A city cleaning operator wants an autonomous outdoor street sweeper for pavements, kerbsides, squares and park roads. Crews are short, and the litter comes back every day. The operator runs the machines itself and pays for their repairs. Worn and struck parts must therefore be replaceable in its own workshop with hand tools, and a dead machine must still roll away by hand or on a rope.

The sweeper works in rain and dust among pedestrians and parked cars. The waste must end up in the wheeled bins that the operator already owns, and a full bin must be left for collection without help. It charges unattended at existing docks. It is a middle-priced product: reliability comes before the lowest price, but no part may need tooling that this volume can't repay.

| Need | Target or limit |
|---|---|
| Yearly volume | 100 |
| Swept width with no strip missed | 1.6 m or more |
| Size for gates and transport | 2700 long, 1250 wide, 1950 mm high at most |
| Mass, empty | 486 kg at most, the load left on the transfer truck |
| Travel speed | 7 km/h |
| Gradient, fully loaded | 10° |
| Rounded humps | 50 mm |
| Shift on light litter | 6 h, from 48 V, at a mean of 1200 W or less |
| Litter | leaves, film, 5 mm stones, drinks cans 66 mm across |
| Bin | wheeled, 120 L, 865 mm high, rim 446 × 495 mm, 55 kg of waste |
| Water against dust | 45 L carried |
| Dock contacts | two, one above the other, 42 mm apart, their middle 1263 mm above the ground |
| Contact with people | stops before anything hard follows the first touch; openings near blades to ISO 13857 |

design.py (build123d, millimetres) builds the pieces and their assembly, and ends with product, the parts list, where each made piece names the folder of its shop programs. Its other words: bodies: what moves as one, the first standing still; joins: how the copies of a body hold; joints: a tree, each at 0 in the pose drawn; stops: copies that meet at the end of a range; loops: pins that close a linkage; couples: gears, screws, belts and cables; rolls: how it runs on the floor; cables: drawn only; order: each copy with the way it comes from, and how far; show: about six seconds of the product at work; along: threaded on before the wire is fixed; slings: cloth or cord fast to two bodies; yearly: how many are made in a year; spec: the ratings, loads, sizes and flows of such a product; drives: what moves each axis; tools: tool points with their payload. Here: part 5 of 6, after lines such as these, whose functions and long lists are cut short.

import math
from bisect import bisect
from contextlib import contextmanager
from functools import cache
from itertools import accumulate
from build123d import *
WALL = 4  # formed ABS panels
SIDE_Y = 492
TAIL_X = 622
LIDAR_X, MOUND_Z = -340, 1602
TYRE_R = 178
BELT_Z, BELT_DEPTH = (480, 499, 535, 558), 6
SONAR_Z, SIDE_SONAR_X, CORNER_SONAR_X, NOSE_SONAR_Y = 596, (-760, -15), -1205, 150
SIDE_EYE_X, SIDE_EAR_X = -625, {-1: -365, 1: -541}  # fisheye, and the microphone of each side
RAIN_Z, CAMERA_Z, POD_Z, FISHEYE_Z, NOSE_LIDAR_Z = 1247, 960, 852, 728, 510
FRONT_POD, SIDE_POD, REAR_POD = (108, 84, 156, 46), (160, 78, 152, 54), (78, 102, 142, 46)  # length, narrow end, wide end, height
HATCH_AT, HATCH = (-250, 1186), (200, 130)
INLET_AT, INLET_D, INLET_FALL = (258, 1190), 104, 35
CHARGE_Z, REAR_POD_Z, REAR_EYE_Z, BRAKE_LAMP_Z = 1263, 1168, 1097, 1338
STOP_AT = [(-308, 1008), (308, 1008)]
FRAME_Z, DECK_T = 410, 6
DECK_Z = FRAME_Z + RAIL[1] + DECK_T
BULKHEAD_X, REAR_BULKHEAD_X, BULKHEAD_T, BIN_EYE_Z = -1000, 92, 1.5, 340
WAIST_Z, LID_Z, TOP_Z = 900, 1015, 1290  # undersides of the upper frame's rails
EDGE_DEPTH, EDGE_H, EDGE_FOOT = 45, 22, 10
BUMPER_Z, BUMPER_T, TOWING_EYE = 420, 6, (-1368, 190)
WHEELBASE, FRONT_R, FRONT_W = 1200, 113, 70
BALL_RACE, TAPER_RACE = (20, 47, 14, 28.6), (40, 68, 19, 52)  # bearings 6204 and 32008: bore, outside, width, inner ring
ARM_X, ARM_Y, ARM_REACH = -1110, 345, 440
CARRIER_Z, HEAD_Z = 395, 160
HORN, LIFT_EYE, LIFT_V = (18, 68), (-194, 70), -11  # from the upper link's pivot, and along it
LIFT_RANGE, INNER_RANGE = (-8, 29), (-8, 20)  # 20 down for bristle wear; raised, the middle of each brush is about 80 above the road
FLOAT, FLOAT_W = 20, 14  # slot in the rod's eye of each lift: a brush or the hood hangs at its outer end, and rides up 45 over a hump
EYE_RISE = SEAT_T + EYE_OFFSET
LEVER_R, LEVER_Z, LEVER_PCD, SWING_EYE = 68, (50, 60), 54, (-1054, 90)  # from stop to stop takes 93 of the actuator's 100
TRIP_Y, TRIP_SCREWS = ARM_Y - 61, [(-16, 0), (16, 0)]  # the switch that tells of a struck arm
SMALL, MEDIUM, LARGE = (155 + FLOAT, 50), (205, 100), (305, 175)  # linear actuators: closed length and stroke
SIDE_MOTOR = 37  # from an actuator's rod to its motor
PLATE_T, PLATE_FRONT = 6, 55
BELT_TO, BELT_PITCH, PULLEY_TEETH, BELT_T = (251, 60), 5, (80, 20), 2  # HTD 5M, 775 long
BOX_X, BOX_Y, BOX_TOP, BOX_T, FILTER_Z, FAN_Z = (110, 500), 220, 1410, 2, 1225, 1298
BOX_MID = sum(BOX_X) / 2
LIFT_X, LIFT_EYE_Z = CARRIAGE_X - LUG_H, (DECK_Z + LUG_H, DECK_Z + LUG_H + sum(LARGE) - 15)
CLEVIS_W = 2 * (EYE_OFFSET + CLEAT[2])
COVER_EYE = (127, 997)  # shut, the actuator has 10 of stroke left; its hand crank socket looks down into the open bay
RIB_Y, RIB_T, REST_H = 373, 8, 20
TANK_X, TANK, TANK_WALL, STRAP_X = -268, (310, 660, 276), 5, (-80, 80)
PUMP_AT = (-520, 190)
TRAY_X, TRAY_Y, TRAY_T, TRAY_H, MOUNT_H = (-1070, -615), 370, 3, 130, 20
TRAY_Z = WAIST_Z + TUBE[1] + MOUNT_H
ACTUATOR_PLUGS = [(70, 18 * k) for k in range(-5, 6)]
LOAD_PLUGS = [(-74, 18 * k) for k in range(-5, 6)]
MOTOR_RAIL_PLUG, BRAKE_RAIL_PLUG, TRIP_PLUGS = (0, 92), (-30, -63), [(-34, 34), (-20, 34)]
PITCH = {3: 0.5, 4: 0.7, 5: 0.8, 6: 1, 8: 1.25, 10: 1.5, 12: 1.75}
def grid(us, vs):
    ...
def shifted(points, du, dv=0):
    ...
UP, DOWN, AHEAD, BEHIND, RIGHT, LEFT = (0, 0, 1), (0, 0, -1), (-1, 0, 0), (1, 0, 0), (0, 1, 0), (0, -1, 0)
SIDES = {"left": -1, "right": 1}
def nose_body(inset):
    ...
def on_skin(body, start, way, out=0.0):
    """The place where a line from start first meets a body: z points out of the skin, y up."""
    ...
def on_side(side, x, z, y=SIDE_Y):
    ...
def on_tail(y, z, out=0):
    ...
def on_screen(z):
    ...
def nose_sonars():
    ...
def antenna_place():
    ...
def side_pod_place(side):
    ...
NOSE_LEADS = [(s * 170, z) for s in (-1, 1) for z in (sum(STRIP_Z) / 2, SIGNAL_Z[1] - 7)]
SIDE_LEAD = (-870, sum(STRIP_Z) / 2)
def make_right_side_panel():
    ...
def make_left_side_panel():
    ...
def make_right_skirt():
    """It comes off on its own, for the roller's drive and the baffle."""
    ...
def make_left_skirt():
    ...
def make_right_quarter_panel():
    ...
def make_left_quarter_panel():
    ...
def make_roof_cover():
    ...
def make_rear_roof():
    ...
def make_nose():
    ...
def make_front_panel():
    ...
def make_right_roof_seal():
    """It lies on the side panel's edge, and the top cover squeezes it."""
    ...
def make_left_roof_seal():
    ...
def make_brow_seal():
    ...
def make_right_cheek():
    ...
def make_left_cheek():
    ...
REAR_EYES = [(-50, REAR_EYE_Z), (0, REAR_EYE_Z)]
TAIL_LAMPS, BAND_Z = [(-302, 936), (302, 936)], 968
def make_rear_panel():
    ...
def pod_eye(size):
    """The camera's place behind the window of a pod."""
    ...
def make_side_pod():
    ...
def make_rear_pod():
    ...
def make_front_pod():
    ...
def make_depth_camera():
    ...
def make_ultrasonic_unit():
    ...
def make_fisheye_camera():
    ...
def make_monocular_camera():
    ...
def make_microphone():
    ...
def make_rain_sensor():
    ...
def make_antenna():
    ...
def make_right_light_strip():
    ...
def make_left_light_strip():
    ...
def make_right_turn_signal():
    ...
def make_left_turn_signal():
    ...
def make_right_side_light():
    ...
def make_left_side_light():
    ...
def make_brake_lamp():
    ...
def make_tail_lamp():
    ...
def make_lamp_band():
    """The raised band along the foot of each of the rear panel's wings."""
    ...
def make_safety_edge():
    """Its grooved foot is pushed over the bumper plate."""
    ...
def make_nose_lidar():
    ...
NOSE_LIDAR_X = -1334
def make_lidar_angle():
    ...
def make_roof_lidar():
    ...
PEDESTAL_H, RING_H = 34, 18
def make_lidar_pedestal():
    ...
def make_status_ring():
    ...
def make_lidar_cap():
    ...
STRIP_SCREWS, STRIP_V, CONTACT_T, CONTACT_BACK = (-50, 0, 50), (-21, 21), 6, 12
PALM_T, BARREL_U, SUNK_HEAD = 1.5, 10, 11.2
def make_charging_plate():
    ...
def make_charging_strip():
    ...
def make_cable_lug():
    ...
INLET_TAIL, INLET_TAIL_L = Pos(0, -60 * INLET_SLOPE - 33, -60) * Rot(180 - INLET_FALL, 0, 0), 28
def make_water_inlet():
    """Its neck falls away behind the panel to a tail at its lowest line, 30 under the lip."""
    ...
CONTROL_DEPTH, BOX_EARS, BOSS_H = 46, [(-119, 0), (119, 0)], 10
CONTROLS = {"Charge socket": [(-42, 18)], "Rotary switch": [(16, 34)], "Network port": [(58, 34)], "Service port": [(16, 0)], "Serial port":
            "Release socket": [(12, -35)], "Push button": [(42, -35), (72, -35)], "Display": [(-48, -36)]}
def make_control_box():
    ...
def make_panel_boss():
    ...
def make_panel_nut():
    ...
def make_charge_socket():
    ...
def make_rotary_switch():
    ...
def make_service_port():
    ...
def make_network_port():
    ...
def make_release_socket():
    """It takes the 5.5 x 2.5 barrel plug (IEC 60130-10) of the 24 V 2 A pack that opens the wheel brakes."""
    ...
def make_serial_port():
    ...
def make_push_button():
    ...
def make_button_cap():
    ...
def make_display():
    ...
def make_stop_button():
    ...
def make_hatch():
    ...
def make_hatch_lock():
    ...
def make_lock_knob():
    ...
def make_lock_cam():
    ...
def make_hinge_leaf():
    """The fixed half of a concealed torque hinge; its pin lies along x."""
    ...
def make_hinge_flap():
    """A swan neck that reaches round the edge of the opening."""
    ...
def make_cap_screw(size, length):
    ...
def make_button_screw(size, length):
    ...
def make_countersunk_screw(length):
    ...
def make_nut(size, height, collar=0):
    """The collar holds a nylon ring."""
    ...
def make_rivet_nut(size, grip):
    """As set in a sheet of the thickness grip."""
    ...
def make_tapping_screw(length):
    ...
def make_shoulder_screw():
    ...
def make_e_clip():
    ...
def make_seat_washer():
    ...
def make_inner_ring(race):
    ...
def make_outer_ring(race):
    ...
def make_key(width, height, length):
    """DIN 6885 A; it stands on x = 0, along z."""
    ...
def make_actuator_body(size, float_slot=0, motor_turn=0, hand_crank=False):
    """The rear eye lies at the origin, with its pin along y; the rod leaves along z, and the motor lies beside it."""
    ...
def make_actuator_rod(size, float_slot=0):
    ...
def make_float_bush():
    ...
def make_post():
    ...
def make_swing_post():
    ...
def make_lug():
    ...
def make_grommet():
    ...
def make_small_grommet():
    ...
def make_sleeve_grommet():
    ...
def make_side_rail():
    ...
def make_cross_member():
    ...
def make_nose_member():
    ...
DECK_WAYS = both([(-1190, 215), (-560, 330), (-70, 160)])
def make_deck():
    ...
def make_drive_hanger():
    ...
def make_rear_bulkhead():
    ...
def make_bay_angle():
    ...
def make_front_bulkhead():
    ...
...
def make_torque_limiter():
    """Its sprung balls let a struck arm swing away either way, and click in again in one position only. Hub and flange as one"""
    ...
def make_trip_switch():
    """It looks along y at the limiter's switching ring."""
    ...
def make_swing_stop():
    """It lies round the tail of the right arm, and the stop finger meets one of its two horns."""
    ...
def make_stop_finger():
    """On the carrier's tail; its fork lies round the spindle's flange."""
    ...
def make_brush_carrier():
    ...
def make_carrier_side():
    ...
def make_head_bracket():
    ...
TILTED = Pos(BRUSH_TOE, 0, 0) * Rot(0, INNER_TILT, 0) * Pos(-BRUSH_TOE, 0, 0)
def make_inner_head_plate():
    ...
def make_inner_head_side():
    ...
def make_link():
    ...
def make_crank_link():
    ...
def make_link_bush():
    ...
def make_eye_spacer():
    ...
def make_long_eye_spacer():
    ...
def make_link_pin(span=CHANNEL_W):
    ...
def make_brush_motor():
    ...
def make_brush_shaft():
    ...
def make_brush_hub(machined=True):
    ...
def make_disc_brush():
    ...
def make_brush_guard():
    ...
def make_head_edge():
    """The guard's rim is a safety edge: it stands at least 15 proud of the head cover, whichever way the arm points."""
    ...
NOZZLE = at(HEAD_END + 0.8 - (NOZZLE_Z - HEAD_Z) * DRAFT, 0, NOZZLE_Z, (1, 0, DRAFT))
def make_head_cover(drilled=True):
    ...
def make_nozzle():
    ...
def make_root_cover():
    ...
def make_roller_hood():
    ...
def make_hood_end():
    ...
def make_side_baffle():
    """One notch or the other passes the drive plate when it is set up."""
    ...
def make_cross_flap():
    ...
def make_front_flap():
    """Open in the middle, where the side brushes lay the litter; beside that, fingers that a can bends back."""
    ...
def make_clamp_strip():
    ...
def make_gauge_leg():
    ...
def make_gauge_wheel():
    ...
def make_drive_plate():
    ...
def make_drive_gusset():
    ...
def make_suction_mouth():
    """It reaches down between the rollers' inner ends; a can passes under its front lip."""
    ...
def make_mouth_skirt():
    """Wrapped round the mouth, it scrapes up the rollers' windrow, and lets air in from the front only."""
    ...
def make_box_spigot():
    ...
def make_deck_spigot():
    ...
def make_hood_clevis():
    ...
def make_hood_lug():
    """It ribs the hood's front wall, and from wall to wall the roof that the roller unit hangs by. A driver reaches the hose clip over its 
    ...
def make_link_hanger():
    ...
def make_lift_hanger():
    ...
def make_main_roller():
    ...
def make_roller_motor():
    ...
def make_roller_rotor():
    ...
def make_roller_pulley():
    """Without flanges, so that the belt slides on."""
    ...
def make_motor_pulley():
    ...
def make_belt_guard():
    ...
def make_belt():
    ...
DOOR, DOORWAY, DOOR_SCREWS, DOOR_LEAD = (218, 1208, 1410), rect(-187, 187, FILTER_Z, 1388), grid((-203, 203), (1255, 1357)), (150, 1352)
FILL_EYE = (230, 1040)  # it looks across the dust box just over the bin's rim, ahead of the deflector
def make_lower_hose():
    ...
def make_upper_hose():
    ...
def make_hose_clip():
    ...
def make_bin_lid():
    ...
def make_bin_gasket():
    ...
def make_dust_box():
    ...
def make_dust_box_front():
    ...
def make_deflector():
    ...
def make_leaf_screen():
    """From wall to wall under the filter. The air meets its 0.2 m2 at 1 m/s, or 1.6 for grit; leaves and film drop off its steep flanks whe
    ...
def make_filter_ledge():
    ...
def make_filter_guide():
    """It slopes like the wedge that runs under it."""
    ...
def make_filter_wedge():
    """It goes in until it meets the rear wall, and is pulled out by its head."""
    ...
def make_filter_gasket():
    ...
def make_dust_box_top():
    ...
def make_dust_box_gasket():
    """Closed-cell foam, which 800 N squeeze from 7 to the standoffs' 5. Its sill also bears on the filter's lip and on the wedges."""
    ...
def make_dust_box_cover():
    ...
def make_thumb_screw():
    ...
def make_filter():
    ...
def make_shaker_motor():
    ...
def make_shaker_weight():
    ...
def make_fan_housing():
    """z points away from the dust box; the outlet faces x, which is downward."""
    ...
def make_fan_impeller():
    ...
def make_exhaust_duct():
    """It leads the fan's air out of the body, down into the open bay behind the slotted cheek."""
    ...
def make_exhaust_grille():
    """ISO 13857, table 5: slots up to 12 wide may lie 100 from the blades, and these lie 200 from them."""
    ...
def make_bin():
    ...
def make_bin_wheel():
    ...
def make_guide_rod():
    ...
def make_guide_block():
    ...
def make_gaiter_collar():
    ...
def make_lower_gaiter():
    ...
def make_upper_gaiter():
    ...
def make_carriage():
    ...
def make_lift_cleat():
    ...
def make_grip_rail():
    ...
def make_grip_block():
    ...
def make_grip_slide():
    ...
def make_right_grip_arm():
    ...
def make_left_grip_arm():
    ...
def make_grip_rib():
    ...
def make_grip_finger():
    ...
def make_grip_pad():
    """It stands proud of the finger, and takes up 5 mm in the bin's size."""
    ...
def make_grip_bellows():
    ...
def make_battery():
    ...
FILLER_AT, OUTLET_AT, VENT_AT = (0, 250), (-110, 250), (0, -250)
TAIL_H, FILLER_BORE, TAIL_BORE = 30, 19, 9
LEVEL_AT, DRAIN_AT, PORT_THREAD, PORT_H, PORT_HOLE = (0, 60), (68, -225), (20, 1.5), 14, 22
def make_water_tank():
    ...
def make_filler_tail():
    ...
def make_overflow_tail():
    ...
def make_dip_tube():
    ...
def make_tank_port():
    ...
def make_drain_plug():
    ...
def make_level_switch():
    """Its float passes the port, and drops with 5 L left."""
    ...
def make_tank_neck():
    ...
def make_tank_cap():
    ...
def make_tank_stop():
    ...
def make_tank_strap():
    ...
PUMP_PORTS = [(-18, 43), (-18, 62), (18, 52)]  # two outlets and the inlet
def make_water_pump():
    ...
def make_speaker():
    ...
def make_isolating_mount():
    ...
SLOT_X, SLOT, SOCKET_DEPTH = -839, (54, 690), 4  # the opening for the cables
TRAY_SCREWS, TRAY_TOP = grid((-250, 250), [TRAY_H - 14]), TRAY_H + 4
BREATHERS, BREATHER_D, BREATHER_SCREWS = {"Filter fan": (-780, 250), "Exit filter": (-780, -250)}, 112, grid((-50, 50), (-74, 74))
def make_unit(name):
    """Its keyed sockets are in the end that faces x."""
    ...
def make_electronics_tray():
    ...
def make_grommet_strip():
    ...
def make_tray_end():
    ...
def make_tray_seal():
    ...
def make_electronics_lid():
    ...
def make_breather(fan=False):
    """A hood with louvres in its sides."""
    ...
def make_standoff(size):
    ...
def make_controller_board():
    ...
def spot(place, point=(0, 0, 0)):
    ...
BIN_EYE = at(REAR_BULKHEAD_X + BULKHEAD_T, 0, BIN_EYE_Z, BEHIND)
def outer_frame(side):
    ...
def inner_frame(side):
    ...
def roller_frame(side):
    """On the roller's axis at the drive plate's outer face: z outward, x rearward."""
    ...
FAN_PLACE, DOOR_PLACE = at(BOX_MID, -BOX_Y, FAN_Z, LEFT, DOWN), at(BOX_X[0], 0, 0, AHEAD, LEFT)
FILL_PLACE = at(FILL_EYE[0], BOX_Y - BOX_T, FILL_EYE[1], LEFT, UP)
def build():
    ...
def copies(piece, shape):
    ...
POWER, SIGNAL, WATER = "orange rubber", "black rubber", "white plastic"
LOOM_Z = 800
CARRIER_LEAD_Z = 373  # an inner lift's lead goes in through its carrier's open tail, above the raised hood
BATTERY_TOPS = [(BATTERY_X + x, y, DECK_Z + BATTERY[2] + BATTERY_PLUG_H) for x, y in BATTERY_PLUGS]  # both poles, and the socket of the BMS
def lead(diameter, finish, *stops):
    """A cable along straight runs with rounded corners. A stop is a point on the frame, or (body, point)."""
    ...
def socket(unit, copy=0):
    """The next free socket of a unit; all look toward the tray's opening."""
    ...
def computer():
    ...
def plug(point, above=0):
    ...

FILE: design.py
def drop(start, y, lane):
    """From a socket or a plug down through the tray's opening, and across to y in one of the lanes under it."""
    first = [start] if len(start) == 3 else [plug(start), plug(start, 45 + 25 * (start[0] < 0))]
    _, y0, z0 = first[-1]
    z = LOOM_Z + 6 * lane
    if y0 > SLOT[1] / 2:  # beyond the opening's end
        first, y0 = [*first, (SLOT_X - 50, y0, z0)], SLOT[1] / 2 - 14
    return [*first, (SLOT_X, y0, z0), *([(SLOT_X, y0, z)] if abs(y - y0) > 90 else []), (SLOT_X, y, z)]


def onward(stops, *moves):
    """Carries a run on by moves that each set some of x, y and z."""
    for move in moves:
        stops = [*stops, tuple(move.get(name, v) for name, v in zip("xyz", stops[-1]))]
    return stops


def into(place, depth=22, clear=32):
    return [spot(place, (0, 0, -depth - clear)), spot(place, (0, 0, -depth))]


def on_body(body, frame, *points):
    return [(body, spot(frame, point)) for point in points]


def link(diameter, finish, a, b):
    """A lead inside the tray, from a socket to a socket or to a plug of the board. Between near sockets it makes a loop."""
    start, end = [a, (SLOT_X, *a[1:])], [(SLOT_X, *plug(b, 95)[1:]), plug(b, 95), plug(b)] if len(b) == 2 else [(SLOT_X, *b[1:]), b]
    gap, top = math.dist(start[-1], end[0]), TRAY_Z + TRAY_H - 12
    if gap > 6.5 * diameter:
        return lead(diameter, finish, *start, *end)
    if (a[0] - SLOT_X) * (end[1][0] - SLOT_X) < 0:
        return lead(diameter, finish, a, ((a[0] + SLOT_X) / 2, *a[1:]), (SLOT_X + math.copysign(25, SLOT_X - a[0]), *end[0][1:]), *end[1:])
    return lead(diameter, finish, *start, (SLOT_X, a[1] + 50, top), (SLOT_X, a[1] + 90, TRAY_Z + 30), *end)


def tray_links():
    fuse, relay = (lambda: socket("Fuse box")), (lambda: socket("Safety relay"))
    drivers = [*grid(["Servo driver"], range(5)), *grid(["Brush driver"], range(2)), ("Navigation computer", 0)]
    fan_x, fan_y = BREATHERS["Filter fan"]
    return [link(12, POWER, fuse(), socket("Contactor", 0)),  # 35 mm2
            link(12, POWER, socket("Contactor", 0), socket("Contactor", 1)),
            link(7, POWER, fuse(), socket("Contactor", 2)),
            *(link(11 if k < 2 else 8, POWER, fuse(), socket("Servo driver", k)) for k in range(5)),  # 2 x 6 and 2 x 1.5 mm2
            *(link(8, POWER, fuse(), socket(unit, k)) for unit, k in grid(("Brush driver", "Converter"), (0, 1))),
            link(12, POWER, socket("Contactor", 1), fuse()),
            link(7, POWER, socket("Converter", 0), computer()),
            link(4, POWER, socket("Converter", 0), socket("Positioning unit")),
            link(4, POWER, socket("Converter", 0), relay()),
            lead(3, POWER, *onward([socket("Converter", 0)], {"x": fan_x - 24}, {"z": TRAY_Z + 90}, {"x": fan_x, "y": fan_y}, {"z": TRAY_Z + TRAY_TOP})),
            link(10, POWER, socket("Converter", 1), LOAD_PLUGS[10]),  # 2 x 4 mm2
            link(10, POWER, socket("Contactor", 3), MOTOR_RAIL_PLUG),
            link(5, POWER, relay(), BRAKE_RAIL_PLUG),
            *(lead(4, SIGNAL, *onward([socket("Release relay")], {"x": SLOT_X - 30 - 10 * k}, {"y": 290, "z": plug(brake, 80 + 6 * k)[2]}), plug(brake, 80 + 6 * k), plug(brake)) for k, brake in enumerate(LOAD_PLUGS[1:3])),
            *(link(5, SIGNAL, relay(), socket("Contactor", k)) for k in (0, 1, 3)),  # coil and mirror contact
            *(link(4, SIGNAL, relay(), socket("Servo driver", k)) for k in (0, 1)),  # torque off
            link(3, SIGNAL, relay(), computer()),
            link(3, SIGNAL, computer(), socket("Contactor", 2)),
            link(4, SIGNAL, socket("Positioning unit"), computer()),
            link(4, SIGNAL, computer(), LOAD_PLUGS[0]),
            *(link(3, SIGNAL, socket(*a), socket(*b)) for a, b in zip(drivers, drivers[1:]))]


def battery_leads():
    """Both poles, 50 mm2."""
    starts = [socket("Fuse box") for _ in range(2)]
    return [lead(13, finish, start, (SLOT_X, *start[1:]), (SLOT_X, start[1], 860), (*top[:2], 860), top) for finish, start, top in zip(("red rubber", SIGNAL), starts, BATTERY_TOPS)]


def side_leads(name, s):
    k, leads, lift_v = s > 0, [], LIFT_V + SIDE_MOTOR
    (front_x, front_y), (mid_x, mid_y), (rear_x, rear_y) = [(x, s * y) for x, y in DECK_WAYS[:3]]
    arm, outer, inner = f"{name} arm", outer_frame(s), inner_frame(s)
    for diameter, finish, start, (dx, dy), lane, y, radius in ((12, POWER, socket("Servo driver", k), (0, 10), 2, 245, 55), (4, SIGNAL, socket("Release relay"), (8, -5), 4, 153, 48),
                                                                (4, SIGNAL, socket("Servo driver", k), (-8, -5), 5, 119, 29)):  # motor (3 x 6 mm2), brake, encoder
        leads.append(lead(diameter, finish, *onward(drop(start, rear_y + s * dy, lane), {"x": rear_x + dx}, {"z": 400}), (0, s * y, TYRE_R + radius + 70), (0, s * y, TYRE_R + radius)))
    motor = roller_frame(s) * Pos(BELT_TO[0], -s * BELT_TO[1], -PLATE_T - 110)
    leads.append(lead(8, POWER, *onward(drop(socket("Servo driver", 3 + k), mid_y - s * 6, 7), {"x": mid_x + 10}, {"z": 400}), (-480, mid_y, 385), *on_body("hood", motor, (0, -s * 120, 0), (0, -s * 43, 0))))
    leads.append(lead(6, POWER, *onward(drop(socket("Brush driver", k), mid_y + s * 10, 8), {"x": mid_x - 4}, {"z": 380}), *on_body("frame", inner, (-45, -s * 66, 362), (225, -s * 66, 335)),
                      *on_body(f"{name} inner head", inner, (300, -s * 55, 292), (390, 0, 275), spot(TILTED, (404, 0, 240)))))
    leads.append(lead(6, SIGNAL, *onward(drop(ACTUATOR_PLUGS[k], mid_y - s * 10, 9), {"x": mid_x - 8}, {"z": 445}), *on_body("frame", inner, (-83, lift_v, CARRIER_LEAD_Z), (18, lift_v, CARRIER_LEAD_Z))))
    down = lambda start, dx, dy, lane, z: onward(drop(start, front_y + s * dy, lane), {"x": front_x + dx}, {"z": z})
    leads.append(lead(6, POWER, *down(socket("Brush driver", k), -9, 6, 10, 330), *on_body(arm, outer, (110, s * 85, 296), (232, s * 72, 294)),
                      *on_body(f"{name} outer head", outer, (275, s * 40, 280), (362, s * 8, 272), (404, 0, 240))))
    leads.append(lead(6, SIGNAL, *down(ACTUATOR_PLUGS[2 + k], 9, 6, 11, 345), *on_body(arm, outer, (85, s * 80, 305), (85, lift_v, 305), (85, lift_v, 341))))
    leads.append(lead(3, SIGNAL, *down(socket("Safety relay"), -14, -6, 1, 300), *on_body(arm, outer, (150, s * 112, 250)),
                      *on_body(f"{name} outer head", outer, (ARM_REACH - 55, s * 90, 205), (ARM_REACH - 55, s * 90, HEAD_Z))))
    pump = (*shifted(PUMP_PORTS, *PUMP_AT)[k], DECK_Z + 84)
    leads.append(lead(6, WATER, *onward([pump], {"z": LOOM_Z - 8}, *[{"x": -630}, {"y": -252}] * (s < 0), {"x": -1100}, {"x": front_x, "y": front_y - s * 10}, {"z": 318}),
                      *on_body(arm, outer, (150, s * 100, 275)), *on_body(f"{name} outer head", outer, (375, s * 64, 205), (430, s * 54, 200), (492, s * 54, 200), (492, 0, 200), spot(NOZZLE, (0, 0, -12)))))
    leads.append(lead(6, SIGNAL, *onward(drop(ACTUATOR_PLUGS[4 + k], s * (SWING_EYE[1] + 35), 12), {"x": SWING_EYE[0] + 20}, {"z": DECK_Z + LEVER_Z[1] + EYE_RISE + 19})))
    leads.append(lead(4, SIGNAL, *onward(drop(TRIP_PLUGS[k], s * TRIP_Y, 5), {"x": ARM_X}, {"z": DECK_Z + 29})))
    leads.append(lead(6, SIGNAL, *onward(drop(ACTUATOR_PLUGS[6 + k], s * 110, 13), {"x": -200}), ("carriage", (-90, s * 110, 925)), ("carriage", (-40, s * 110, 842)), ("carriage", (52, s * 110, 842))))
    for n, (place, depth) in enumerate([*((on_side(s, x, SONAR_Z), 22) for x in (*SIDE_SONAR_X, SIDE_EYE_X, SIDE_EAR_X[s])), (side_pod_place(s), -8)]):
        tail = into(place, depth, 50 - depth)
        if depth < 0:
            tail[1:] = [spot(place, (0, 0, 14)), spot(place * pod_eye(SIDE_POD), (0, 0, -13))]
        leads.append(lead(3, SIGNAL, *onward(drop(computer(), s * 442, n + 11 * (depth < 0)), {"x": tail[0][0]}), *tail))
    lamp = on_side(s, *SIDE_LEAD, SIDE_Y - BELT_DEPTH)
    leads.append(lead(3, SIGNAL, *drop(LOAD_PLUGS[5], s * 450, 6), *into(lamp, 0, 36)))
    for (y, z), start in zip(NOSE_LEADS[2 * k:], (LOAD_PLUGS[5], LOAD_PLUGS[6 + k])):
        end = on_skin(nose_body(0), (-2000, y, z), BEHIND).position.X
        leads.append(lead(3, SIGNAL, *onward(drop(start, y, 3), {"x": -1290 + s * 4}, {"z": z}, {"x": end})))
    for n, place in enumerate(nose_sonars()[2 * k:2 * k + 2]):
        tail = into(place)
        leads.append(lead(3, SIGNAL, *onward(drop(computer(), tail[0][1], n), {"x": -1180}), (*tail[0][:2], 680), *tail))
    return leads

def nose_leads():
    leads = []
    for n, z in enumerate((FISHEYE_Z, POD_Z, CAMERA_Z, RAIN_Z)):
        tail = into(on_screen(z)) if z != POD_Z else [spot(on_screen(z), (0, 0, -54)), spot(on_screen(z), (0, 0, 10)), spot(on_screen(z) * pod_eye(FRONT_POD), (0, 0, -13))]
        leads.append(lead(3, SIGNAL, *onward(drop(computer(), -2 + 8 * n, 6 + n), {"x": -1130}), (-1170, 0, max(tail[0][2] - 20, LOOM_Z)), *tail))
    leads.append(lead(5, SIGNAL, *onward(drop(computer(), 0, 1), {"x": NOSE_LIDAR_X - 15}, {"z": NOSE_LIDAR_Z + 32.5})))
    leads.append(lead(8, POWER, *onward(drop(socket("Servo driver", 2), 0, 3), {"x": 54 - WHEELBASE}, {"z": DECK_Z + 228})))
    x, y = DECK_WAYS[0]
    leads.append(lead(4, SIGNAL, *onward(drop(socket("Safety relay"), -y - 14, 0), {"x": x}, {"z": 440}), (-1354, -270, 440), (-1374, -270, BUMPER_Z + EDGE_H / 2)))
    x, y = DECK_WAYS[1]
    leads.append(lead(6, SIGNAL, *onward(drop(ACTUATOR_PLUGS[8], y + 8, 6), {"x": x + 10}, {"z": 435}, {"y": 95}, {"x": -615, "z": 400}, {"x": -800}, {"x": -884, "y": 80, "z": 365},
                                         {"y": LIFT_V + SIDE_MOTOR}, {"z": 401})))
    leads.append(lead(4, SIGNAL, *drop(computer(), -78, 9), BATTERY_TOPS[2]))
    return leads


def tail_leads():
    def aft(start, y, lane, x=548):
        """From the tray or the battery, back along the side of the dust box; on the left, outside the fan."""
        first = onward([start], {"z": LOOM_Z + 6 * lane}, {"y": y}) if len(start) == 3 and start[2] < LOOM_Z else drop(start, y, lane)
        return onward(first, {"x": -230 - 8 * lane}, {"z": 1075 + 6 * lane}, {"x": x})
    leads = [lead(3, SIGNAL, *aft(computer(), -336, 4 + n, 560), *into(on_tail(*point), 22, 40)) for n, point in enumerate(REAR_EYES)]
    pod_place = on_tail(0, REAR_POD_Z)
    leads.append(lead(3, SIGNAL, *aft(computer(), 232, 6, 520), (520, 100, REAR_POD_Z), spot(pod_place, (0, 0, -60)), spot(pod_place, (0, 0, 6)), spot(pod_place * pod_eye(REAR_POD), (0, 0, -13))))
    for n, (y, z) in enumerate(STOP_AT):
        leads.append(lead(4, SIGNAL, *onward(aft(socket("Safety relay"), math.copysign(338, y), 0, 562), {"z": z}), *into(on_tail(y, z), 20, 40)))
    for n, (y, z) in enumerate(TAIL_LAMPS):
        for start, lane, beside_it in ((LOAD_PLUGS[6 + n], 1, -1.6), (LOAD_PLUGS[5], 2, 1.6)):  # turn signal and tail light
            leads.append(lead(3, SIGNAL, *onward(aft(start, -342 if y < 0 else 322, lane, 460), {"x": 552, "y": math.copysign(346, y)}, {"z": 980}), *into(on_tail(y + beside_it, z, WALL), 0, 74)))
    leads.append(lead(3, SIGNAL, *aft(LOAD_PLUGS[8], 238, 8, 515), (515, 238, BRAKE_LAMP_Z), (560, 0, BRAKE_LAMP_Z), spot(on_tail(0, BRAKE_LAMP_Z))))
    control = lambda point: on_tail(*HATCH_AT) * Pos(*point, -WALL - CONTROL_DEPTH)
    for n, (finish, v, start) in enumerate(zip(("red rubber", SIGNAL), STRIP_V, (socket("Contactor", 2), socket("Fuse box")))):  # 10 mm2 for each pole of the strips and of the socket
        leads.append(lead(7, finish, *onward(aft(start, -350 - 10 * n, 10, 530), {"z": CHARGE_Z + v}, {"y": BARREL_U}, {"x": TAIL_X - 16})))
        leads.append(lead(7, finish, *aft(socket("Fuse box"), -372 - 10 * n, 12, 500), *into(control(CONTROLS["Charge socket"][0]) * Pos(5 - 10 * n, 0), 20, 52)))
    for n, (piece, point) in enumerate((piece, p) for piece, points in CONTROLS.items() for p in points if piece != "Charge socket"):
        on_bms = piece in ("Rotary switch", "Display") or point == CONTROLS["Push button"][1]
        start = (BATTERY_TOPS[2][0] + 2 * n - 7, BATTERY_TOPS[2][1] - 7, BATTERY_TOPS[2][2]) if on_bms else socket("Release relay") if piece == "Release socket" else computer()
        leads.append(lead(3, SIGNAL, *aft(start, -352 - 4 * n, 7 + n % 2, 515), *into(control(point), 20, 37)))
    for diameter, finish, start, y, lane in ((10, POWER, socket("Fuse box"), -345, 12), (4, SIGNAL, computer(), -362, 9)):  # the fan's 2 x 4 mm2, and its CAN lead
        leads.append(lead(diameter, finish, *onward(drop(start, y, lane), {"x": -150}, {"z": FAN_Z - 120}, {"x": BOX_MID}, {"z": FAN_Z - 66})))
    y, z = spot(DOOR_PLACE, (*DOOR_LEAD, 0))[1:]
    leads.append(lead(4, SIGNAL, *onward(drop(LOAD_PLUGS[4], -240, 12), {"x": -120}, {"z": z}, {"y": y}, {"x": 200}, {"x": 230, "y": -30}, {"x": BOX_MID - 22})))
    x, y = DECK_WAYS[2]
    leads.append(lead(3, SIGNAL, *onward(drop(computer(), y - 14, 6), {"x": x}, {"z": BIN_EYE_Z}), *into(BIN_EYE, 22, 60)))
    leads.append(lead(4, SIGNAL, *onward(drop(LOAD_PLUGS[3], PUMP_AT[1] - 50, 1), {"x": PUMP_AT[0]}, {"z": DECK_Z + 64})))
    leads.append(lead(3, SIGNAL, *onward(drop(computer(), 88, 3), {"x": TANK_X - 60}, {"x": TANK_X + LEVEL_AT[0], "y": LEVEL_AT[1]}, {"z": DECK_Z + TANK[2] + PORT_H + 12})))
    leads.append(lead(3, SIGNAL, *onward(drop(computer(), -PUMP_AT[1] - 60, 1), {"x": PUMP_AT[0]}, {"z": DECK_Z + 24}, {"y": -PUMP_AT[1] - 26})))
    leads.append(lead(6, SIGNAL, *onward(drop(ACTUATOR_PLUGS[9], 95, 0), {"x": -96}, {"x": LIFT_X - SIDE_MOTOR, "y": 0, "z": 700}, {"z": LIFT_EYE_Z[0] + 122})))
    leads.append(lead(6, SIGNAL, *onward(aft(ACTUATOR_PLUGS[10], 296, 2, COVER_EYE[0]), {"z": COVER_EYE[1] + 36}, {"y": RIB_Y - EYE_RISE - 19})))
    leads.append(lead(5, SIGNAL, *aft(computer(), -318, 3, 150), (150, -318, 1340), ("cover", (20, -300, 1400)), ("cover", (-200, -150, 1350)), ("cover", (LIDAR_X, 0, 1330)), ("cover", (LIDAR_X, 0, MOUND_Z + PEDESTAL_H))))
    leads.append(lead(3, SIGNAL, *aft(LOAD_PLUGS[9], -326, 4, 160), (160, -326, 1340), ("cover", (20, -310, 1400)), ("cover", (-200, -160, 1350)), ("cover", (LIDAR_X + 4.4, 0, 1324)),
                      ("cover", (LIDAR_X + 4.4, 0, MOUND_Z + RING_H / 2)), ("cover", (LIDAR_X - 62, 0, MOUND_Z + RING_H / 2))))
    leads.append(lead(4, SIGNAL, *aft(socket("Positioning unit"), -345, 5, 440), (440, -365, 1290), (575, -372, 1290), spot(antenna_place(), (0, 0, -16))))
    tail = into(FILL_PLACE, 22, 45)
    leads.append(lead(3, SIGNAL, *aft(computer(), tail[0][1], 7, FILL_EYE[0]), *tail))
    return leads


def hoses():
    """Filler, suction line, and the overflow, which also vents the tank and ends under the deck."""
    filler, outlet, vent = ((TANK_X + x, y, DECK_Z + TANK[2] + TAIL_H) for x, y in (FILLER_AT, OUTLET_AT, VENT_AT))
    (pump_x, pump_y), (way_x, way_y) = shifted(PUMP_PORTS, *PUMP_AT)[2], DECK_WAYS[3]
    return [lead(32, WATER, *(spot(on_tail(*INLET_AT) * INLET_TAIL, (0, 0, INLET_TAIL_L + run)) for run in (0, 45)), (*filler[:2], LID_Z + 48), filler),
            lead(13, WATER, *onward([outlet], {"z": 850}, {"x": pump_x, "y": pump_y}, {"z": DECK_Z + 84})),
            lead(15, WATER, *onward([vent], {"z": 860}, {"x": way_x, "y": way_y + 13}, {"z": DECK_Z - DECK_T - 4}))]


def harness():
    return [*tray_links(), *battery_leads(), *(cable for name, side in SIDES.items() for cable in side_leads(name, side)), *nose_leads(), *tail_leads(), *hoses()]


SILVER, DARK, GREY, FRAME_PAINT = "#b3bccb paint", "#232238 paint", "#666c88 paint", "#2e3038 paint"
WHEEL_DRIVE = "wheel drive: brushless motor 48 V 1 kW, planetary gearbox 25:1, spring brake 24 V, encoder, sealed hub bearings"
STEERING_DRIVE = "steering drive: servo motor 48 V 400 W, hollow-shaft gearbox 50:1, absolute encoder"
BRUSH_DRIVE, ROLLER_DRIVE = "sealed brushless gear motor 48 V 120 W, 25:1", "brushless motor 48 V 450 W, 2500 rpm, IP67"
SMALL_ACTUATOR = "linear actuator 24 V 30 W, 1500 N, stroke 50, IP66, with slotted rod eye, limit switches and potentiometer"
MEDIUM_ACTUATOR = "linear actuator 24 V 50 W, 900 N, stroke 100, IP66, with limit switches and potentiometer"
LARGE_ACTUATOR = "linear actuator 24 V 75 W, 2000 N, stroke 175, IP66, with limit switches, potentiometer and hand crank socket"
FAN, SHAKER = "centrifugal fan 48 V 1100 W with brushless motor and CAN driver", "vibration motor 24 V 30 W"
REAR_WHEEL, FRONT_WHEEL = "solid rubber wheel 356 x 72", "solid rubber wheel 226 x 70"
PUSH_BUTTON = "push button switch 22 mm, IP67, spring return"
PROFILE_RAIL, WHEELED_BIN, HATCH_HINGE = "linear guide HGR15 x 800 with two HGH15CA blocks", "wheeled bin 120 L", "concealed torque hinge 30, 0.4 N m"
HATCH_LOCK = "keyed quarter-turn lock 22 mm with knob and detents"


def made(folder, material, finish):
    return {"folder": folder, "material": material, "finish": finish}


def bought(name, finish, grams, **words):
    return {"bought": name, "finish": finish, "grams": grams, **words}


def female(size, points, mouth, end, pitch=None):
    return [{"male": False, "d": size, "pitch": pitch or PITCH[size], "from": [x, y, mouth], "to": [x, y, end]} for x, y in points]


def male(size, start, end, pitch=None):
    return [{"male": True, "d": size, "pitch": pitch or PITCH[size], "from": [0, 0, start], "to": [0, 0, end]}]


PANEL_THREAD = male(22, 0, -20, 1)


def each(pattern, value):
    return {pattern.format(name): value for name in SIDES}


def sweeping(turns):
    return {**each("{} outer brush", 360 * turns), **each("{} inner brush", 360 * turns), **each("{} roller", 720 * turns), "fan": 1440 * turns}


def lifted(up):
    return {**each("{} outer lift", up * LIFT_RANGE[1]), **each("{} inner lift", up * INNER_RANGE[1]), "roller lift": up * LIFT_RANGE[1]}


if __name__ == "__main__":
    build()
    assembly = Compound(children=[
        *copies("Deck", make_deck()),  # Deck
        *copies("Tank stop", make_tank_stop()),  # Tank stop
        *copies("Rear bulkhead", make_rear_bulkhead()),  # Rear bulkhead
        *copies("Front bulkhead", make_front_bulkhead()),  # Front bulkhead
        *copies("Wheel guard", make_wheel_guard()),  # Wheel guard
        *copies("Guard rib", make_guard_rib()),  # Guard rib
        *copies("Bay angle", make_bay_angle()),  # Bay angle
        *copies("Bumper plate", make_bumper_plate()),  # Bumper plate
        *copies("Bumper web", make_bumper_web()),  # Bumper web
        *copies("Bumper stay", make_bumper_stay()),  # Bumper stay
        *copies("Swing stop", make_swing_stop()),  # Swing stop
        *copies("Towing eye", make_towing_eye()),  # Towing eye
        *copies("Carrier pad", make_carrier_pad()),  # Carrier pad
        *copies("Drive hanger", make_drive_hanger()),  # Drive hanger
        *copies("Lug", make_lug()),  # Lug
        *copies("Lift hanger", make_lift_hanger()),  # Lift hanger
        *copies("Link hanger", make_link_hanger()),  # Link hanger
        *copies("Foot", make_foot()),  # Foot
        *copies("Hinge lug", make_hinge_lug()),  # Hinge lug
        *copies("Cover lug", make_cover_lug()),  # Cover lug
        *copies("Tail bracket", make_tail_bracket()),  # Tail bracket
        *copies("Stop bracket", make_stop_bracket()),  # Stop bracket
        *copies("Quarter bracket", make_quarter_bracket()),  # Quarter bracket
        *copies("Cheek tab", make_cheek_tab()),  # Cheek tab
        *copies("Bin lid", make_bin_lid()),  # Bin lid
        *copies("Dust box", make_dust_box()),  # Dust box
        *copies("Dust box front", make_dust_box_front()),  # Dust box front
        *copies("Deflector", make_deflector()),  # Deflector
        *copies("Leaf screen", make_leaf_screen()),  # Leaf screen
        *copies("Filter ledge", make_filter_ledge()),  # Filter ledge
        *copies("Grip rib", make_grip_rib()),  # Grip rib
        *copies("Front bow", make_front_bow()),  # Front bow
        *copies("Rear bow", make_rear_bow()),  # Rear bow
        *copies("Lidar plate", make_lidar_plate()),  # Lidar plate
        *copies("Grip slide", make_grip_slide()),  # Grip slide
        *copies("Left grip arm", make_left_grip_arm()),  # Left grip arm
        *copies("Right grip arm", make_right_grip_arm()),  # Right grip arm
        *copies("Grip finger", make_grip_finger()),  # Grip finger
        *copies("Cover rib", make_cover_rib()),  # Cover rib
        *copies("Dust box top", make_dust_box_top()),  # Dust box top
        *copies("Filter guide", make_filter_guide()),  # Filter guide
        *copies("Tank strap", make_tank_strap()),  # Tank strap
        *copies("Belt guard", make_belt_guard()),  # Belt guard
        *copies("Clamp strip", make_clamp_strip()),  # Clamp strip
        *copies("Head bracket", make_head_bracket()),  # Head bracket
        *copies("Inner head plate", make_inner_head_plate()),  # Inner head plate
        *copies("Inner head side", make_inner_head_side()),  # Inner head side
        *copies("Brush carrier", make_brush_carrier()),  # Brush carrier
        *copies("Carrier side", make_carrier_side()),  # Carrier side
        *copies("Stop finger", make_stop_finger()),  # Stop finger
        *copies("Swing lever", make_swing_lever()),  # Swing lever
        *copies("Gauge leg", make_gauge_leg()),  # Gauge leg
        *copies("Lock cam", make_lock_cam()),  # Lock cam
        *copies("End washer", make_end_washer()),  # End washer
        *copies("Small washer", make_small_washer()),  # Small washer
        *copies("Roller hood", make_roller_hood()),  # Roller hood
        *copies("Hood end", make_hood_end()),  # Hood end
        *copies("Hood clevis", make_hood_clevis()),  # Hood clevis
        *copies("Hood lug", make_hood_lug()),  # Hood lug
        *copies("Drive plate", make_drive_plate()),  # Drive plate
        *copies("Drive gusset", make_drive_gusset()),  # Drive gusset
        *copies("Panel bracket", make_panel_bracket()),  # Panel bracket
        *copies("Sill bracket", make_sill_bracket()),  # Sill bracket
        *copies("Skirt bracket", make_skirt_bracket()),  # Skirt bracket
        *copies("Panel hanger", make_panel_hanger()),  # Panel hanger
        *copies("Cheek bracket", make_cheek_bracket()),  # Cheek bracket
        *copies("Dust box cover", make_dust_box_cover()),  # Dust box cover
        *copies("Exhaust grille", make_exhaust_grille()),  # Exhaust grille
        *copies("Tray end", make_tray_end()),  # Tray end
        *copies("Electronics lid", make_electronics_lid()),  # Electronics lid
        *copies("Electronics tray", make_electronics_tray()),  # Electronics tray
        *copies("Carriage", make_carriage()),  # Carriage
        *copies("Link", make_link()),  # Link
        *copies("Crank link", make_crank_link()),  # Crank link
        *copies("Charging strip", make_charging_strip()),  # Charging strip
        *copies("Side baffle", make_side_baffle()),  # Side baffle
        *copies("Cross flap", make_cross_flap()),  # Cross flap
        *copies("Grip pad", make_grip_pad()),  # Grip pad
        *copies("Front flap", make_front_flap()),  # Front flap
        *copies("Mouth skirt", make_mouth_skirt()),  # Mouth skirt
        *copies("Dust box gasket", make_dust_box_gasket()),  # Dust box gasket
        *copies("Filter gasket", make_filter_gasket()),  # Filter gasket
        *copies("Bin gasket", make_bin_gasket()),  # Bin gasket
        *copies("Nose former", make_nose_former()),  # Nose former
        *copies("Panel stay", make_panel_stay()),  # Panel stay
        *copies("Middle bow", make_middle_bow()),  # Middle bow
        *copies("Tail bow", make_tail_bow()),  # Tail bow
        *copies("Panel boss", make_panel_boss()),  # Panel boss
        *copies("Lamp band", make_lamp_band()),  # Lamp band
        *copies("Filter wedge", make_filter_wedge()),  # Filter wedge
        *copies("Hatch", make_hatch()),  # Hatch
        *copies("Side rail", make_side_rail()),  # Side rail
        *copies("Cross member", make_cross_member()),  # Cross member
        *copies("Nose member", make_nose_member()),  # Nose member
        *copies("Upright", make_upright()),  # Upright
        *copies("Rear upright", make_rear_upright()),  # Rear upright
        *copies("Top rail", make_top_rail()),  # Top rail
        *copies("Waist rail", make_waist_rail()),  # Waist rail
        *copies("Short rail", make_short_rail()),  # Short rail
        *copies("Tail rail", make_tail_rail()),  # Tail rail
        *copies("Tail post", make_tail_post()),  # Tail post
        *copies("Cross tube", make_cross_tube()),  # Cross tube
        *copies("Mast beam", make_mast_beam()),  # Mast beam
        *copies("Shelf beam", make_shelf_beam()),  # Shelf beam
        *copies("Brow beam", make_brow_beam()),  # Brow beam
        *copies("Tail beam", make_tail_beam()),  # Tail beam
        *copies("Lidar beam", make_lidar_beam()),  # Lidar beam
        *copies("Lidar mast", make_lidar_mast()),  # Lidar mast
        *copies("Deck spigot", make_deck_spigot()),  # Deck spigot
        *copies("Box spigot", make_box_spigot()),  # Box spigot
        *copies("Suction mouth", make_suction_mouth()),  # Suction mouth
        *copies("Panel rib", make_panel_rib()),  # Panel rib
        *copies("Exhaust duct", make_exhaust_duct()),  # Exhaust duct
        *copies("Fork leg", make_fork_leg()),  # Fork leg
        *copies("Lidar angle", make_lidar_angle()),  # Lidar angle
        *copies("Lift cleat", make_lift_cleat()),  # Lift cleat
        *copies("Cartridge", make_cartridge()),  # Cartridge
        *copies("Steering housing", make_steering_housing()),  # Steering housing
        *copies("Fork crown", make_fork_crown()),  # Fork crown
        *copies("Lidar pedestal", make_lidar_pedestal()),  # Lidar pedestal
        *copies("Spindle", make_spindle()),  # Spindle
        *copies("Kingpin", make_kingpin()),  # Kingpin
        *copies("Front axle", make_front_axle()),  # Front axle
        *copies("Post", make_post()),  # Post
        *copies("Swing post", make_swing_post()),  # Swing post
        *copies("Spacer", make_spacer()),  # Spacer
        *copies("Distance tube", make_distance_tube()),  # Distance tube
        *copies("Cone spacer", make_cone_spacer()),  # Cone spacer
        *copies("Link bush", make_link_bush()),  # Link bush
        *copies("Hinge bush", make_hinge_bush()),  # Hinge bush
        *copies("Float bush", make_float_bush()),  # Float bush
        *copies("Gaiter collar", make_gaiter_collar()),  # Gaiter collar
        *copies("Eye spacer", make_eye_spacer()),  # Eye spacer
        *copies("Long eye spacer", make_long_eye_spacer()),  # Long eye spacer
        *copies("Side pod", make_side_pod()),  # Side pod
        *copies("Rear pod", make_rear_pod()),  # Rear pod
        *copies("Front pod", make_front_pod()),  # Front pod
        *copies("Head cover", make_head_cover()),  # Head cover
        *copies("Root cover", make_root_cover()),  # Root cover
        *copies("Brush guard", make_brush_guard()),  # Brush guard
        *copies("Lidar cap", make_lidar_cap()),  # Lidar cap
        *copies("Brush hub", make_brush_hub()),  # Brush hub
        *copies("Wheel cover", make_wheel_cover()),  # Wheel cover
        *copies("Control box", make_control_box()),  # Control box
        *copies("Charging plate", make_charging_plate()),  # Charging plate
        *copies("Left side panel", make_left_side_panel()),  # Left side panel
        *copies("Right side panel", make_right_side_panel()),  # Right side panel
        *copies("Left skirt", make_left_skirt()),  # Left skirt
        *copies("Right skirt", make_right_skirt()),  # Right skirt
        *copies("Left quarter panel", make_left_quarter_panel()),  # Left quarter panel
        *copies("Right quarter panel", make_right_quarter_panel()),  # Right quarter panel
        *copies("Roof cover", make_roof_cover()),  # Roof cover
        *copies("Rear roof", make_rear_roof()),  # Rear roof
        *copies("Nose", make_nose()),  # Nose
        *copies("Rear panel", make_rear_panel()),  # Rear panel
        *copies("Front panel", make_front_panel()),  # Front panel
        *copies("Left cheek", make_left_cheek()),  # Left cheek
        *copies("Right cheek", make_right_cheek()),  # Right cheek
        *copies("Water tank", make_water_tank()),  # Water tank
        *copies("Controller board", make_controller_board()),  # Controller board
        *copies("Drive reducer", make_drive_reducer()),  # Drive reducer
        *copies("Drive hub", make_drive_hub()),  # Drive hub
        *copies("Drive motor", make_drive_motor()),  # Drive motor
        *copies("Drive rotor", make_drive_rotor()),  # Drive rotor
        *copies("Drive brake", make_drive_brake()),  # Drive brake
        *copies("Drive encoder", make_drive_encoder()),  # Drive encoder
        *copies("Rear rim", make_rear_rim()),  # Rear rim
        *copies("Rear tyre", make_rear_tyre()),  # Rear tyre
        *copies("Front rim", make_front_rim()),  # Front rim
        *copies("Front tyre", make_front_tyre()),  # Front tyre
        *copies("Steering gearbox", make_steering_gearbox()),  # Steering gearbox
        *copies("Steering motor", make_steering_motor()),  # Steering motor
        *copies("Steering output", make_steering_output()),  # Steering output
        *copies("Ball bearing inner ring", make_inner_ring(BALL_RACE)),  # Ball bearing inner ring
        *copies("Ball bearing outer ring", make_outer_ring(BALL_RACE)),  # Ball bearing outer ring
        *copies("Taper bearing inner ring", make_inner_ring(TAPER_RACE)),  # Taper bearing inner ring
        *copies("Taper bearing outer ring", make_outer_ring(TAPER_RACE)),  # Taper bearing outer ring
        *copies("Small actuator body", make_actuator_body(SMALL, FLOAT, 90)),  # Small actuator body
        *copies("Small actuator rod", make_actuator_rod(SMALL, FLOAT)),  # Small actuator rod
        *copies("Medium actuator body", make_actuator_body(MEDIUM)),  # Medium actuator body
        *copies("Medium actuator rod", make_actuator_rod(MEDIUM)),  # Medium actuator rod
        *copies("Large actuator body", make_actuator_body(LARGE, hand_crank=True)),  # Large actuator body
        *copies("Large actuator rod", make_actuator_rod(LARGE)),  # Large actuator rod
        *copies("Brush motor", make_brush_motor()),  # Brush motor
        *copies("Brush shaft", make_brush_shaft()),  # Brush shaft
        *copies("Roller motor", make_roller_motor()),  # Roller motor
        *copies("Roller rotor", make_roller_rotor()),  # Roller rotor
        *copies("Fan housing", make_fan_housing()),  # Fan housing
        *copies("Fan impeller", make_fan_impeller()),  # Fan impeller
        *copies("Shaker motor", make_shaker_motor()),  # Shaker motor
        *copies("Shaker weight", make_shaker_weight()),  # Shaker weight
        *copies("Grip rail", make_grip_rail()),  # Grip rail
        *copies("Grip block", make_grip_block()),  # Grip block
        *copies("Guide rod", make_guide_rod()),  # Guide rod
        *copies("Guide block", make_guide_block()),  # Guide block
        *copies("Bin", make_bin()),  # Bin
        *copies("Bin wheel", make_bin_wheel()),  # Bin wheel
        *copies("Push button", make_push_button()),  # Push button
        *copies("Button cap", make_button_cap()),  # Button cap
        *copies("Hinge leaf", make_hinge_leaf()),  # Hinge leaf
        *copies("Hinge flap", make_hinge_flap()),  # Hinge flap
        *copies("Hatch lock", make_hatch_lock()),  # Hatch lock
        *copies("Lock knob", make_lock_knob()),  # Lock knob
        *copies("Rivet nut M4 grip 3", make_rivet_nut(4, 3)),  # Rivet nut M4 grip 3
        *copies("Rivet nut M5 grip 2", make_rivet_nut(5, 2)),  # Rivet nut M5 grip 2
        *copies("Rivet nut M5 grip 2.5", make_rivet_nut(5, 2.5)),  # Rivet nut M5 grip 2.5
        *copies("Rivet nut M5 grip 3", make_rivet_nut(5, 3)),  # Rivet nut M5 grip 3
        *copies("Rivet nut M6 grip 2", make_rivet_nut(6, 2)),  # Rivet nut M6 grip 2
        *copies("Disc brush", make_disc_brush()),  # Disc brush
        *copies("Main roller", make_main_roller()),  # Main roller
        *copies("Gauge wheel", make_gauge_wheel()),  # Gauge wheel
        *copies("Belt", make_belt()),  # Belt
        *copies("Roller pulley", make_roller_pulley()),  # Roller pulley
        *copies("Motor pulley", make_motor_pulley()),  # Motor pulley
        *copies("Lower hose", make_lower_hose()),  # Lower hose
        *copies("Upper hose", make_upper_hose()),  # Upper hose
        *copies("Hose clip", make_hose_clip()),  # Hose clip
        *copies("Lower gaiter", make_lower_gaiter()),  # Lower gaiter
        *copies("Upper gaiter", make_upper_gaiter()),  # Upper gaiter
        *copies("Grip bellows", make_grip_bellows()),  # Grip bellows
        *copies("Filter", make_filter()),  # Filter
        *copies("Battery", make_battery()),  # Battery
        *copies("Water pump", make_water_pump()),  # Water pump
        *copies("Speaker", make_speaker()),  # Speaker
        *copies("Filter fan", make_breather(fan=True)),  # Filter fan
        *copies("Exit filter", make_breather()),  # Exit filter
        *copies("Link pin", make_link_pin()),  # Link pin
        *copies("Lift pin", make_link_pin(CLEVIS_W)),  # Lift pin
        *copies("Nozzle", make_nozzle()),  # Nozzle
        *copies("Isolating mount", make_isolating_mount()),  # Isolating mount
        *copies("Grommet", make_grommet()),  # Grommet
        *copies("Small grommet", make_small_grommet()),  # Small grommet
        *copies("Sleeve grommet", make_sleeve_grommet()),  # Sleeve grommet
        *copies("Grommet strip", make_grommet_strip()),  # Grommet strip
        *copies("Tray seal", make_tray_seal()),  # Tray seal
        *copies("Rain gutter", make_rain_gutter()),  # Rain gutter
        *copies("Left roof seal", make_left_roof_seal()),  # Left roof seal
        *copies("Right roof seal", make_right_roof_seal()),  # Right roof seal
        *copies("Brow seal", make_brow_seal()),  # Brow seal
        *copies("Buffer", make_buffer()),  # Buffer
        *copies("Cover buffer", make_cover_buffer()),  # Cover buffer
        *copies("Safety edge", make_safety_edge()),  # Safety edge
        *copies("Head edge", make_head_edge()),  # Head edge
        *copies("Roof lidar", make_roof_lidar()),  # Roof lidar
        *copies("Nose lidar", make_nose_lidar()),  # Nose lidar
        *copies("Status ring", make_status_ring()),  # Status ring
        *copies("Depth camera", make_depth_camera()),  # Depth camera
        *copies("Ultrasonic unit", make_ultrasonic_unit()),  # Ultrasonic unit
        *copies("Fisheye camera", make_fisheye_camera()),  # Fisheye camera
        *copies("Monocular camera", make_monocular_camera()),  # Monocular camera
        *copies("Microphone", make_microphone()),  # Microphone
        *copies("Rain sensor", make_rain_sensor()),  # Rain sensor
        *copies("Antenna", make_antenna()),  # Antenna
        *copies("Left light strip", make_left_light_strip()),  # Left light strip
        *copies("Right light strip", make_right_light_strip()),  # Right light strip
        *copies("Left turn signal", make_left_turn_signal()),  # Left turn signal
        *copies("Right turn signal", make_right_turn_signal()),  # Right turn signal
        *copies("Left side light", make_left_side_light()),  # Left side light
        *copies("Right side light", make_right_side_light()),  # Right side light
        *copies("Brake lamp", make_brake_lamp()),  # Brake lamp
        *copies("Tail lamp", make_tail_lamp()),  # Tail lamp
        *copies("Water inlet", make_water_inlet()),  # Water inlet
        *copies("Charge socket", make_charge_socket()),  # Charge socket
        *copies("Rotary switch", make_rotary_switch()),  # Rotary switch
        *copies("Service port", make_service_port()),  # Service port
        *copies("Network port", make_network_port()),  # Network port
        *copies("Release socket", make_release_socket()),  # Release socket
        *copies("Serial port", make_serial_port()),  # Serial port
        *copies("Display", make_display()),  # Display
        *copies("Stop button", make_stop_button()),  # Stop button
        *copies("Panel nut", make_panel_nut()),  # Panel nut
        *copies("Cable lug", make_cable_lug()),  # Cable lug
        *copies("Filler tail", make_filler_tail()),  # Filler tail
        *copies("Overflow tail", make_overflow_tail()),  # Overflow tail
        *copies("Dip tube", make_dip_tube()),  # Dip tube
        *copies("Tank port", make_tank_port()),  # Tank port
        *copies("Drain plug", make_drain_plug()),  # Drain plug

        *copies("Level switch", make_level_switch()),  # Level switch
        *copies("Tank neck", make_tank_neck()),  # Tank neck
        *copies("Tank cap", make_tank_cap()),  # Tank cap
        *copies("Seat washer", make_seat_washer()),  # Seat washer
        *copies("Trip switch", make_trip_switch()),  # Trip switch
        *copies("Torque limiter", make_torque_limiter()),  # Torque limiter
        *copies("Shaft nut", make_shaft_nut()),  # Shaft nut
        *copies("Shoulder screw", make_shoulder_screw()),  # Shoulder screw
        *copies("Thumb screw", make_thumb_screw()),  # Thumb screw
        *copies("Key 6x6x16", make_key(6, 6, 16)),  # Key 6x6x16
        *copies("Key 8x7x40", make_key(8, 7, 40)),  # Key 8x7x40
        *copies("Navigation computer", make_unit("Navigation computer")),  # Navigation computer
        *copies("Servo driver", make_unit("Servo driver")),  # Servo driver
        *copies("Brush driver", make_unit("Brush driver")),  # Brush driver
        *copies("Converter", make_unit("Converter")),  # Converter
        *copies("Contactor", make_unit("Contactor")),  # Contactor
        *copies("Fuse box", make_unit("Fuse box")),  # Fuse box
        *copies("Safety relay", make_unit("Safety relay")),  # Safety relay
        *copies("Release relay", make_unit("Release relay")),  # Release relay
        *copies("Positioning unit", make_unit("Positioning unit")),  # Positioning unit
        *copies("E-clip", make_e_clip()),  # E-clip
        *copies("Standoff M3", make_standoff(3)),  # Standoff M3
        *copies("Standoff M5", make_standoff(5)),  # Standoff M5
        *copies("Lock nut", make_nut(8, 6.8, 2.4)),  # Lock nut
        *copies("Thin nut", make_nut(8, 4)),  # Thin nut
        *copies("Nut M5", make_nut(5, 4.7)),  # Nut M5
        *copies("Screw M3x6", make_cap_screw(3, 6)),  # Screw M3x6
        *copies("Screw M4x12", make_cap_screw(4, 12)),  # Screw M4x12
        *copies("Screw M4x14", make_cap_screw(4, 14)),  # Screw M4x14
        *copies("Screw M4x16", make_cap_screw(4, 16)),  # Screw M4x16
        *copies("Screw M5x12", make_cap_screw(5, 12)),  # Screw M5x12
        *copies("Screw M5x20", make_cap_screw(5, 20)),  # Screw M5x20
        *copies("Screw M5x50", make_cap_screw(5, 50)),  # Screw M5x50
        *copies("Screw M6x8", make_cap_screw(6, 8)),  # Screw M6x8
        *copies("Screw M6x12", make_cap_screw(6, 12)),  # Screw M6x12
        *copies("Screw M6x16", make_cap_screw(6, 16)),  # Screw M6x16
        *copies("Screw M8x12", make_cap_screw(8, 12)),  # Screw M8x12
        *copies("Screw M8x20", make_cap_screw(8, 20)),  # Screw M8x20
        *copies("Screw M8x25", make_cap_screw(8, 25)),  # Screw M8x25
        *copies("Screw M8x140", make_cap_screw(8, 140)),  # Screw M8x140
        *copies("Screw M10x20", make_cap_screw(10, 20)),  # Screw M10x20
        *copies("Screw M10x35", make_cap_screw(10, 35)),  # Screw M10x35
        *copies("Screw M10x65", make_cap_screw(10, 65)),  # Screw M10x65
        *copies("Screw M12x20", make_cap_screw(12, 20)),  # Screw M12x20
        *copies("Button screw M4x8", make_button_screw(4, 8)),  # Button screw M4x8
        *copies("Button screw M5x8", make_button_screw(5, 8)),  # Button screw M5x8
        *copies("Button screw M5x12", make_button_screw(5, 12)),  # Button screw M5x12
        *copies("Button screw M5x16", make_button_screw(5, 16)),  # Button screw M5x16
        *copies("Button screw M5x20", make_button_screw(5, 20)),  # Button screw M5x20
        *copies("Countersunk screw M5x16", make_countersunk_screw(16)),  # Countersunk screw M5x16
        *copies("Countersunk screw M5x25", make_countersunk_screw(25)),  # Countersunk screw M5x25
        *copies("Tapping screw 4.2x13", make_tapping_screw(13)),  # Tapping screw 4.2x13
        *copies("Tapping screw 4.2x25", make_tapping_screw(25)),  # Tapping screw 4.2x25
    ])

product = {
    "name": "Autonomous street sweeper",
    "yearly": 100,
    "pieces": {
        "Deck": made("deck", "mild steel S235", FRAME_PAINT),
        "Tank stop": made("tank_stop", "mild steel S235", FRAME_PAINT),
        "Rear bulkhead": made("rear_bulkhead", "mild steel S235", FRAME_PAINT),
        "Front bulkhead": made("front_bulkhead", "mild steel S235", FRAME_PAINT),
        "Wheel guard": made("wheel_guard", "mild steel S235", FRAME_PAINT),
        "Guard rib": made("guard_rib", "mild steel S235", FRAME_PAINT),
        "Bay angle": made("bay_angle", "mild steel S235", FRAME_PAINT),
        "Bumper plate": made("bumper_plate", "mild steel S235", FRAME_PAINT),
        "Bumper web": made("bumper_web", "mild steel S235", FRAME_PAINT),
        "Bumper stay": made("bumper_stay", "mild steel S235", FRAME_PAINT),
        "Swing stop": made("swing_stop", "mild steel S235", FRAME_PAINT),
        "Towing eye": made("towing_eye", "mild steel S235", FRAME_PAINT),
        "Carrier pad": made("carrier_pad", "mild steel S235", FRAME_PAINT),
        "Drive hanger": made("drive_hanger", "mild steel S235", FRAME_PAINT),
        "Lug": made("lug", "mild steel S235", FRAME_PAINT),
        "Lift hanger": made("lift_hanger", "mild steel S235", FRAME_PAINT),
        "Link hanger": made("link_hanger", "mild steel S235", FRAME_PAINT),
        "Foot": made("foot", "mild steel S235", FRAME_PAINT),
        "Hinge lug": made("hinge_lug", "mild steel S235", FRAME_PAINT),
        "Cover lug": made("cover_lug", "mild steel S235", FRAME_PAINT),
        "Tail bracket": made("tail_bracket", "mild steel S235", FRAME_PAINT),
        "Stop bracket": made("stop_bracket", "mild steel S235", FRAME_PAINT),
        "Quarter bracket": made("quarter_bracket", "mild steel S235", FRAME_PAINT),
        "Cheek tab": made("cheek_tab", "mild steel S235", FRAME_PAINT),
        "Bin lid": made("bin_lid", "mild steel S235", FRAME_PAINT),
        "Dust box": made("dust_box", "mild steel S235", FRAME_PAINT),
        "Dust box front": made("dust_box_front", "mild steel S235", FRAME_PAINT),
        "Deflector": made("deflector", "mild steel S235", FRAME_PAINT),
        "Leaf screen": made("leaf_screen", "mild steel S235", FRAME_PAINT),
        "Filter ledge": made("filter_ledge", "mild steel S235", FRAME_PAINT),
        "Grip rib": made("grip_rib", "mild steel S235", FRAME_PAINT),
        "Front bow": made("front_bow", "mild steel S235", FRAME_PAINT),
        "Rear bow": made("rear_bow", "mild steel S235", FRAME_PAINT),
        "Lidar plate": made("lidar_plate", "mild steel S235", FRAME_PAINT),
        "Grip slide": made("grip_slide", "mild steel S235", FRAME_PAINT),
        "Left grip arm": made("left_grip_arm", "mild steel S235", FRAME_PAINT),
        "Right grip arm": made("right_grip_arm", "mild steel S235", FRAME_PAINT),
        "Grip finger": made("grip_finger", "mild steel S235", FRAME_PAINT),
        "Cover rib": made("cover_rib", "mild steel S235", FRAME_PAINT),
        "Dust box top": made("dust_box_top", "mild steel S235", FRAME_PAINT),
        "Filter guide": made("filter_guide", "mild steel S235", FRAME_PAINT),
        "Tank strap": made("tank_strap", "mild steel S235", FRAME_PAINT),
        "Belt guard": made("belt_guard", "mild steel S235", FRAME_PAINT),
        "Clamp strip": made("clamp_strip", "mild steel S235", FRAME_PAINT),
        "Head bracket": made("head_bracket", "mild steel S235", FRAME_PAINT),
        "Inner head plate": made("inner_head_plate", "mild steel S235", FRAME_PAINT),
        "Inner head side": made("inner_head_side", "mild steel S235", FRAME_PAINT),
        "Brush carrier": made("brush_carrier", "mild steel S235", FRAME_PAINT),
        "Carrier side": made("carrier_side", "mild steel S235", FRAME_PAINT),
        "Stop finger": made("stop_finger", "mild steel S235", FRAME_PAINT),
        "Swing lever": made("swing_lever", "mild steel S235", "zinc steel"),
        "Gauge leg": made("gauge_leg", "mild steel S235", "zinc steel"),
        "Lock cam": made("lock_cam", "stainless steel 304", "stainless steel"),
        "End washer": made("end_washer", "mild steel S235", "zinc steel"),
        "Small washer": made("small_washer", "mild steel S235", "zinc steel"),
        "Roller hood": made("roller_hood", "stainless steel 304", FRAME_PAINT),
        "Hood end": made("hood_end", "stainless steel 304", FRAME_PAINT),
        "Hood clevis": made("hood_clevis", "stainless steel 304", FRAME_PAINT),
        "Hood lug": made("hood_lug", "stainless steel 304", FRAME_PAINT),
        "Drive plate": made("drive_plate", "stainless steel 304", FRAME_PAINT),
        "Drive gusset": made("drive_gusset", "stainless steel 304", FRAME_PAINT),
        "Panel bracket": made("panel_bracket", "aluminium 5052-H32", "aluminium"),
        "Sill bracket": made("sill_bracket", "aluminium 5052-H32", "aluminium"),
        "Skirt bracket": made("skirt_bracket", "aluminium 5052-H32", "aluminium"),
        "Panel hanger": made("panel_hanger", "aluminium 5052-H32", "aluminium"),
        "Cheek bracket": made("cheek_bracket", "aluminium 5052-H32", "aluminium"),
        "Dust box cover": made("dust_box_cover", "aluminium 5052-H32", "aluminium"),
        "Exhaust grille": made("exhaust_grille", "aluminium 5052-H32", "aluminium"),
        "Tray end": made("tray_end", "aluminium 5052-H32", "aluminium"),
        "Electronics lid": made("electronics_lid", "aluminium 5052-H32", "aluminium"),
        "Electronics tray": made("electronics_tray", "aluminium 5052-H32", "aluminium"),
        "Carriage": made("carriage", "aluminium 6061-T6", "aluminium"),
        "Link": made("link", "aluminium 6061-T6", "black anodised aluminium"),
        "Crank link": made("crank_link", "aluminium 6061-T6", "black anodised aluminium"),
        "Charging strip": made("charging_strip", "copper", "nickel"),
        "Side baffle": made("side_baffle", "rubber EPDM", "black rubber"),
        "Cross flap": made("cross_flap", "rubber EPDM", "black rubber"),
        "Grip pad": made("grip_pad", "rubber EPDM", "black rubber"),
        "Front flap": made("front_flap", "rubber EPDM", "black rubber"),
        "Mouth skirt": made("mouth_skirt", "rubber EPDM", "black rubber"),
        "Dust box gasket": made("dust_box_gasket", "foam", "black foam"),
        "Filter gasket": made("filter_gasket", "foam", "black foam"),
        "Bin gasket": made("bin_gasket", "foam", "black foam"),
        "Nose former": made("nose_former", "ABS", "black plastic"),
        "Panel stay": made("panel_stay", "ABS", "black plastic"),
        "Middle bow": made("middle_bow", "ABS", "black plastic"),
        "Tail bow": made("tail_bow", "ABS", "black plastic"),
        "Panel boss": made("panel_boss", "ABS", "black plastic"),
        "Lamp band": made("lamp_band", "ABS", SILVER),
        "Filter wedge": made("filter_wedge", "acetal (POM)", "black plastic"),
        "Hatch": made("hatch", "ABS", SILVER),
        "Side rail": made("side_rail", "mild steel S235", FRAME_PAINT),
        "Cross member": made("cross_member", "mild steel S235", FRAME_PAINT),
        "Nose member": made("nose_member", "mild steel S235", FRAME_PAINT),
        "Upright": made("upright", "mild steel S235", FRAME_PAINT),
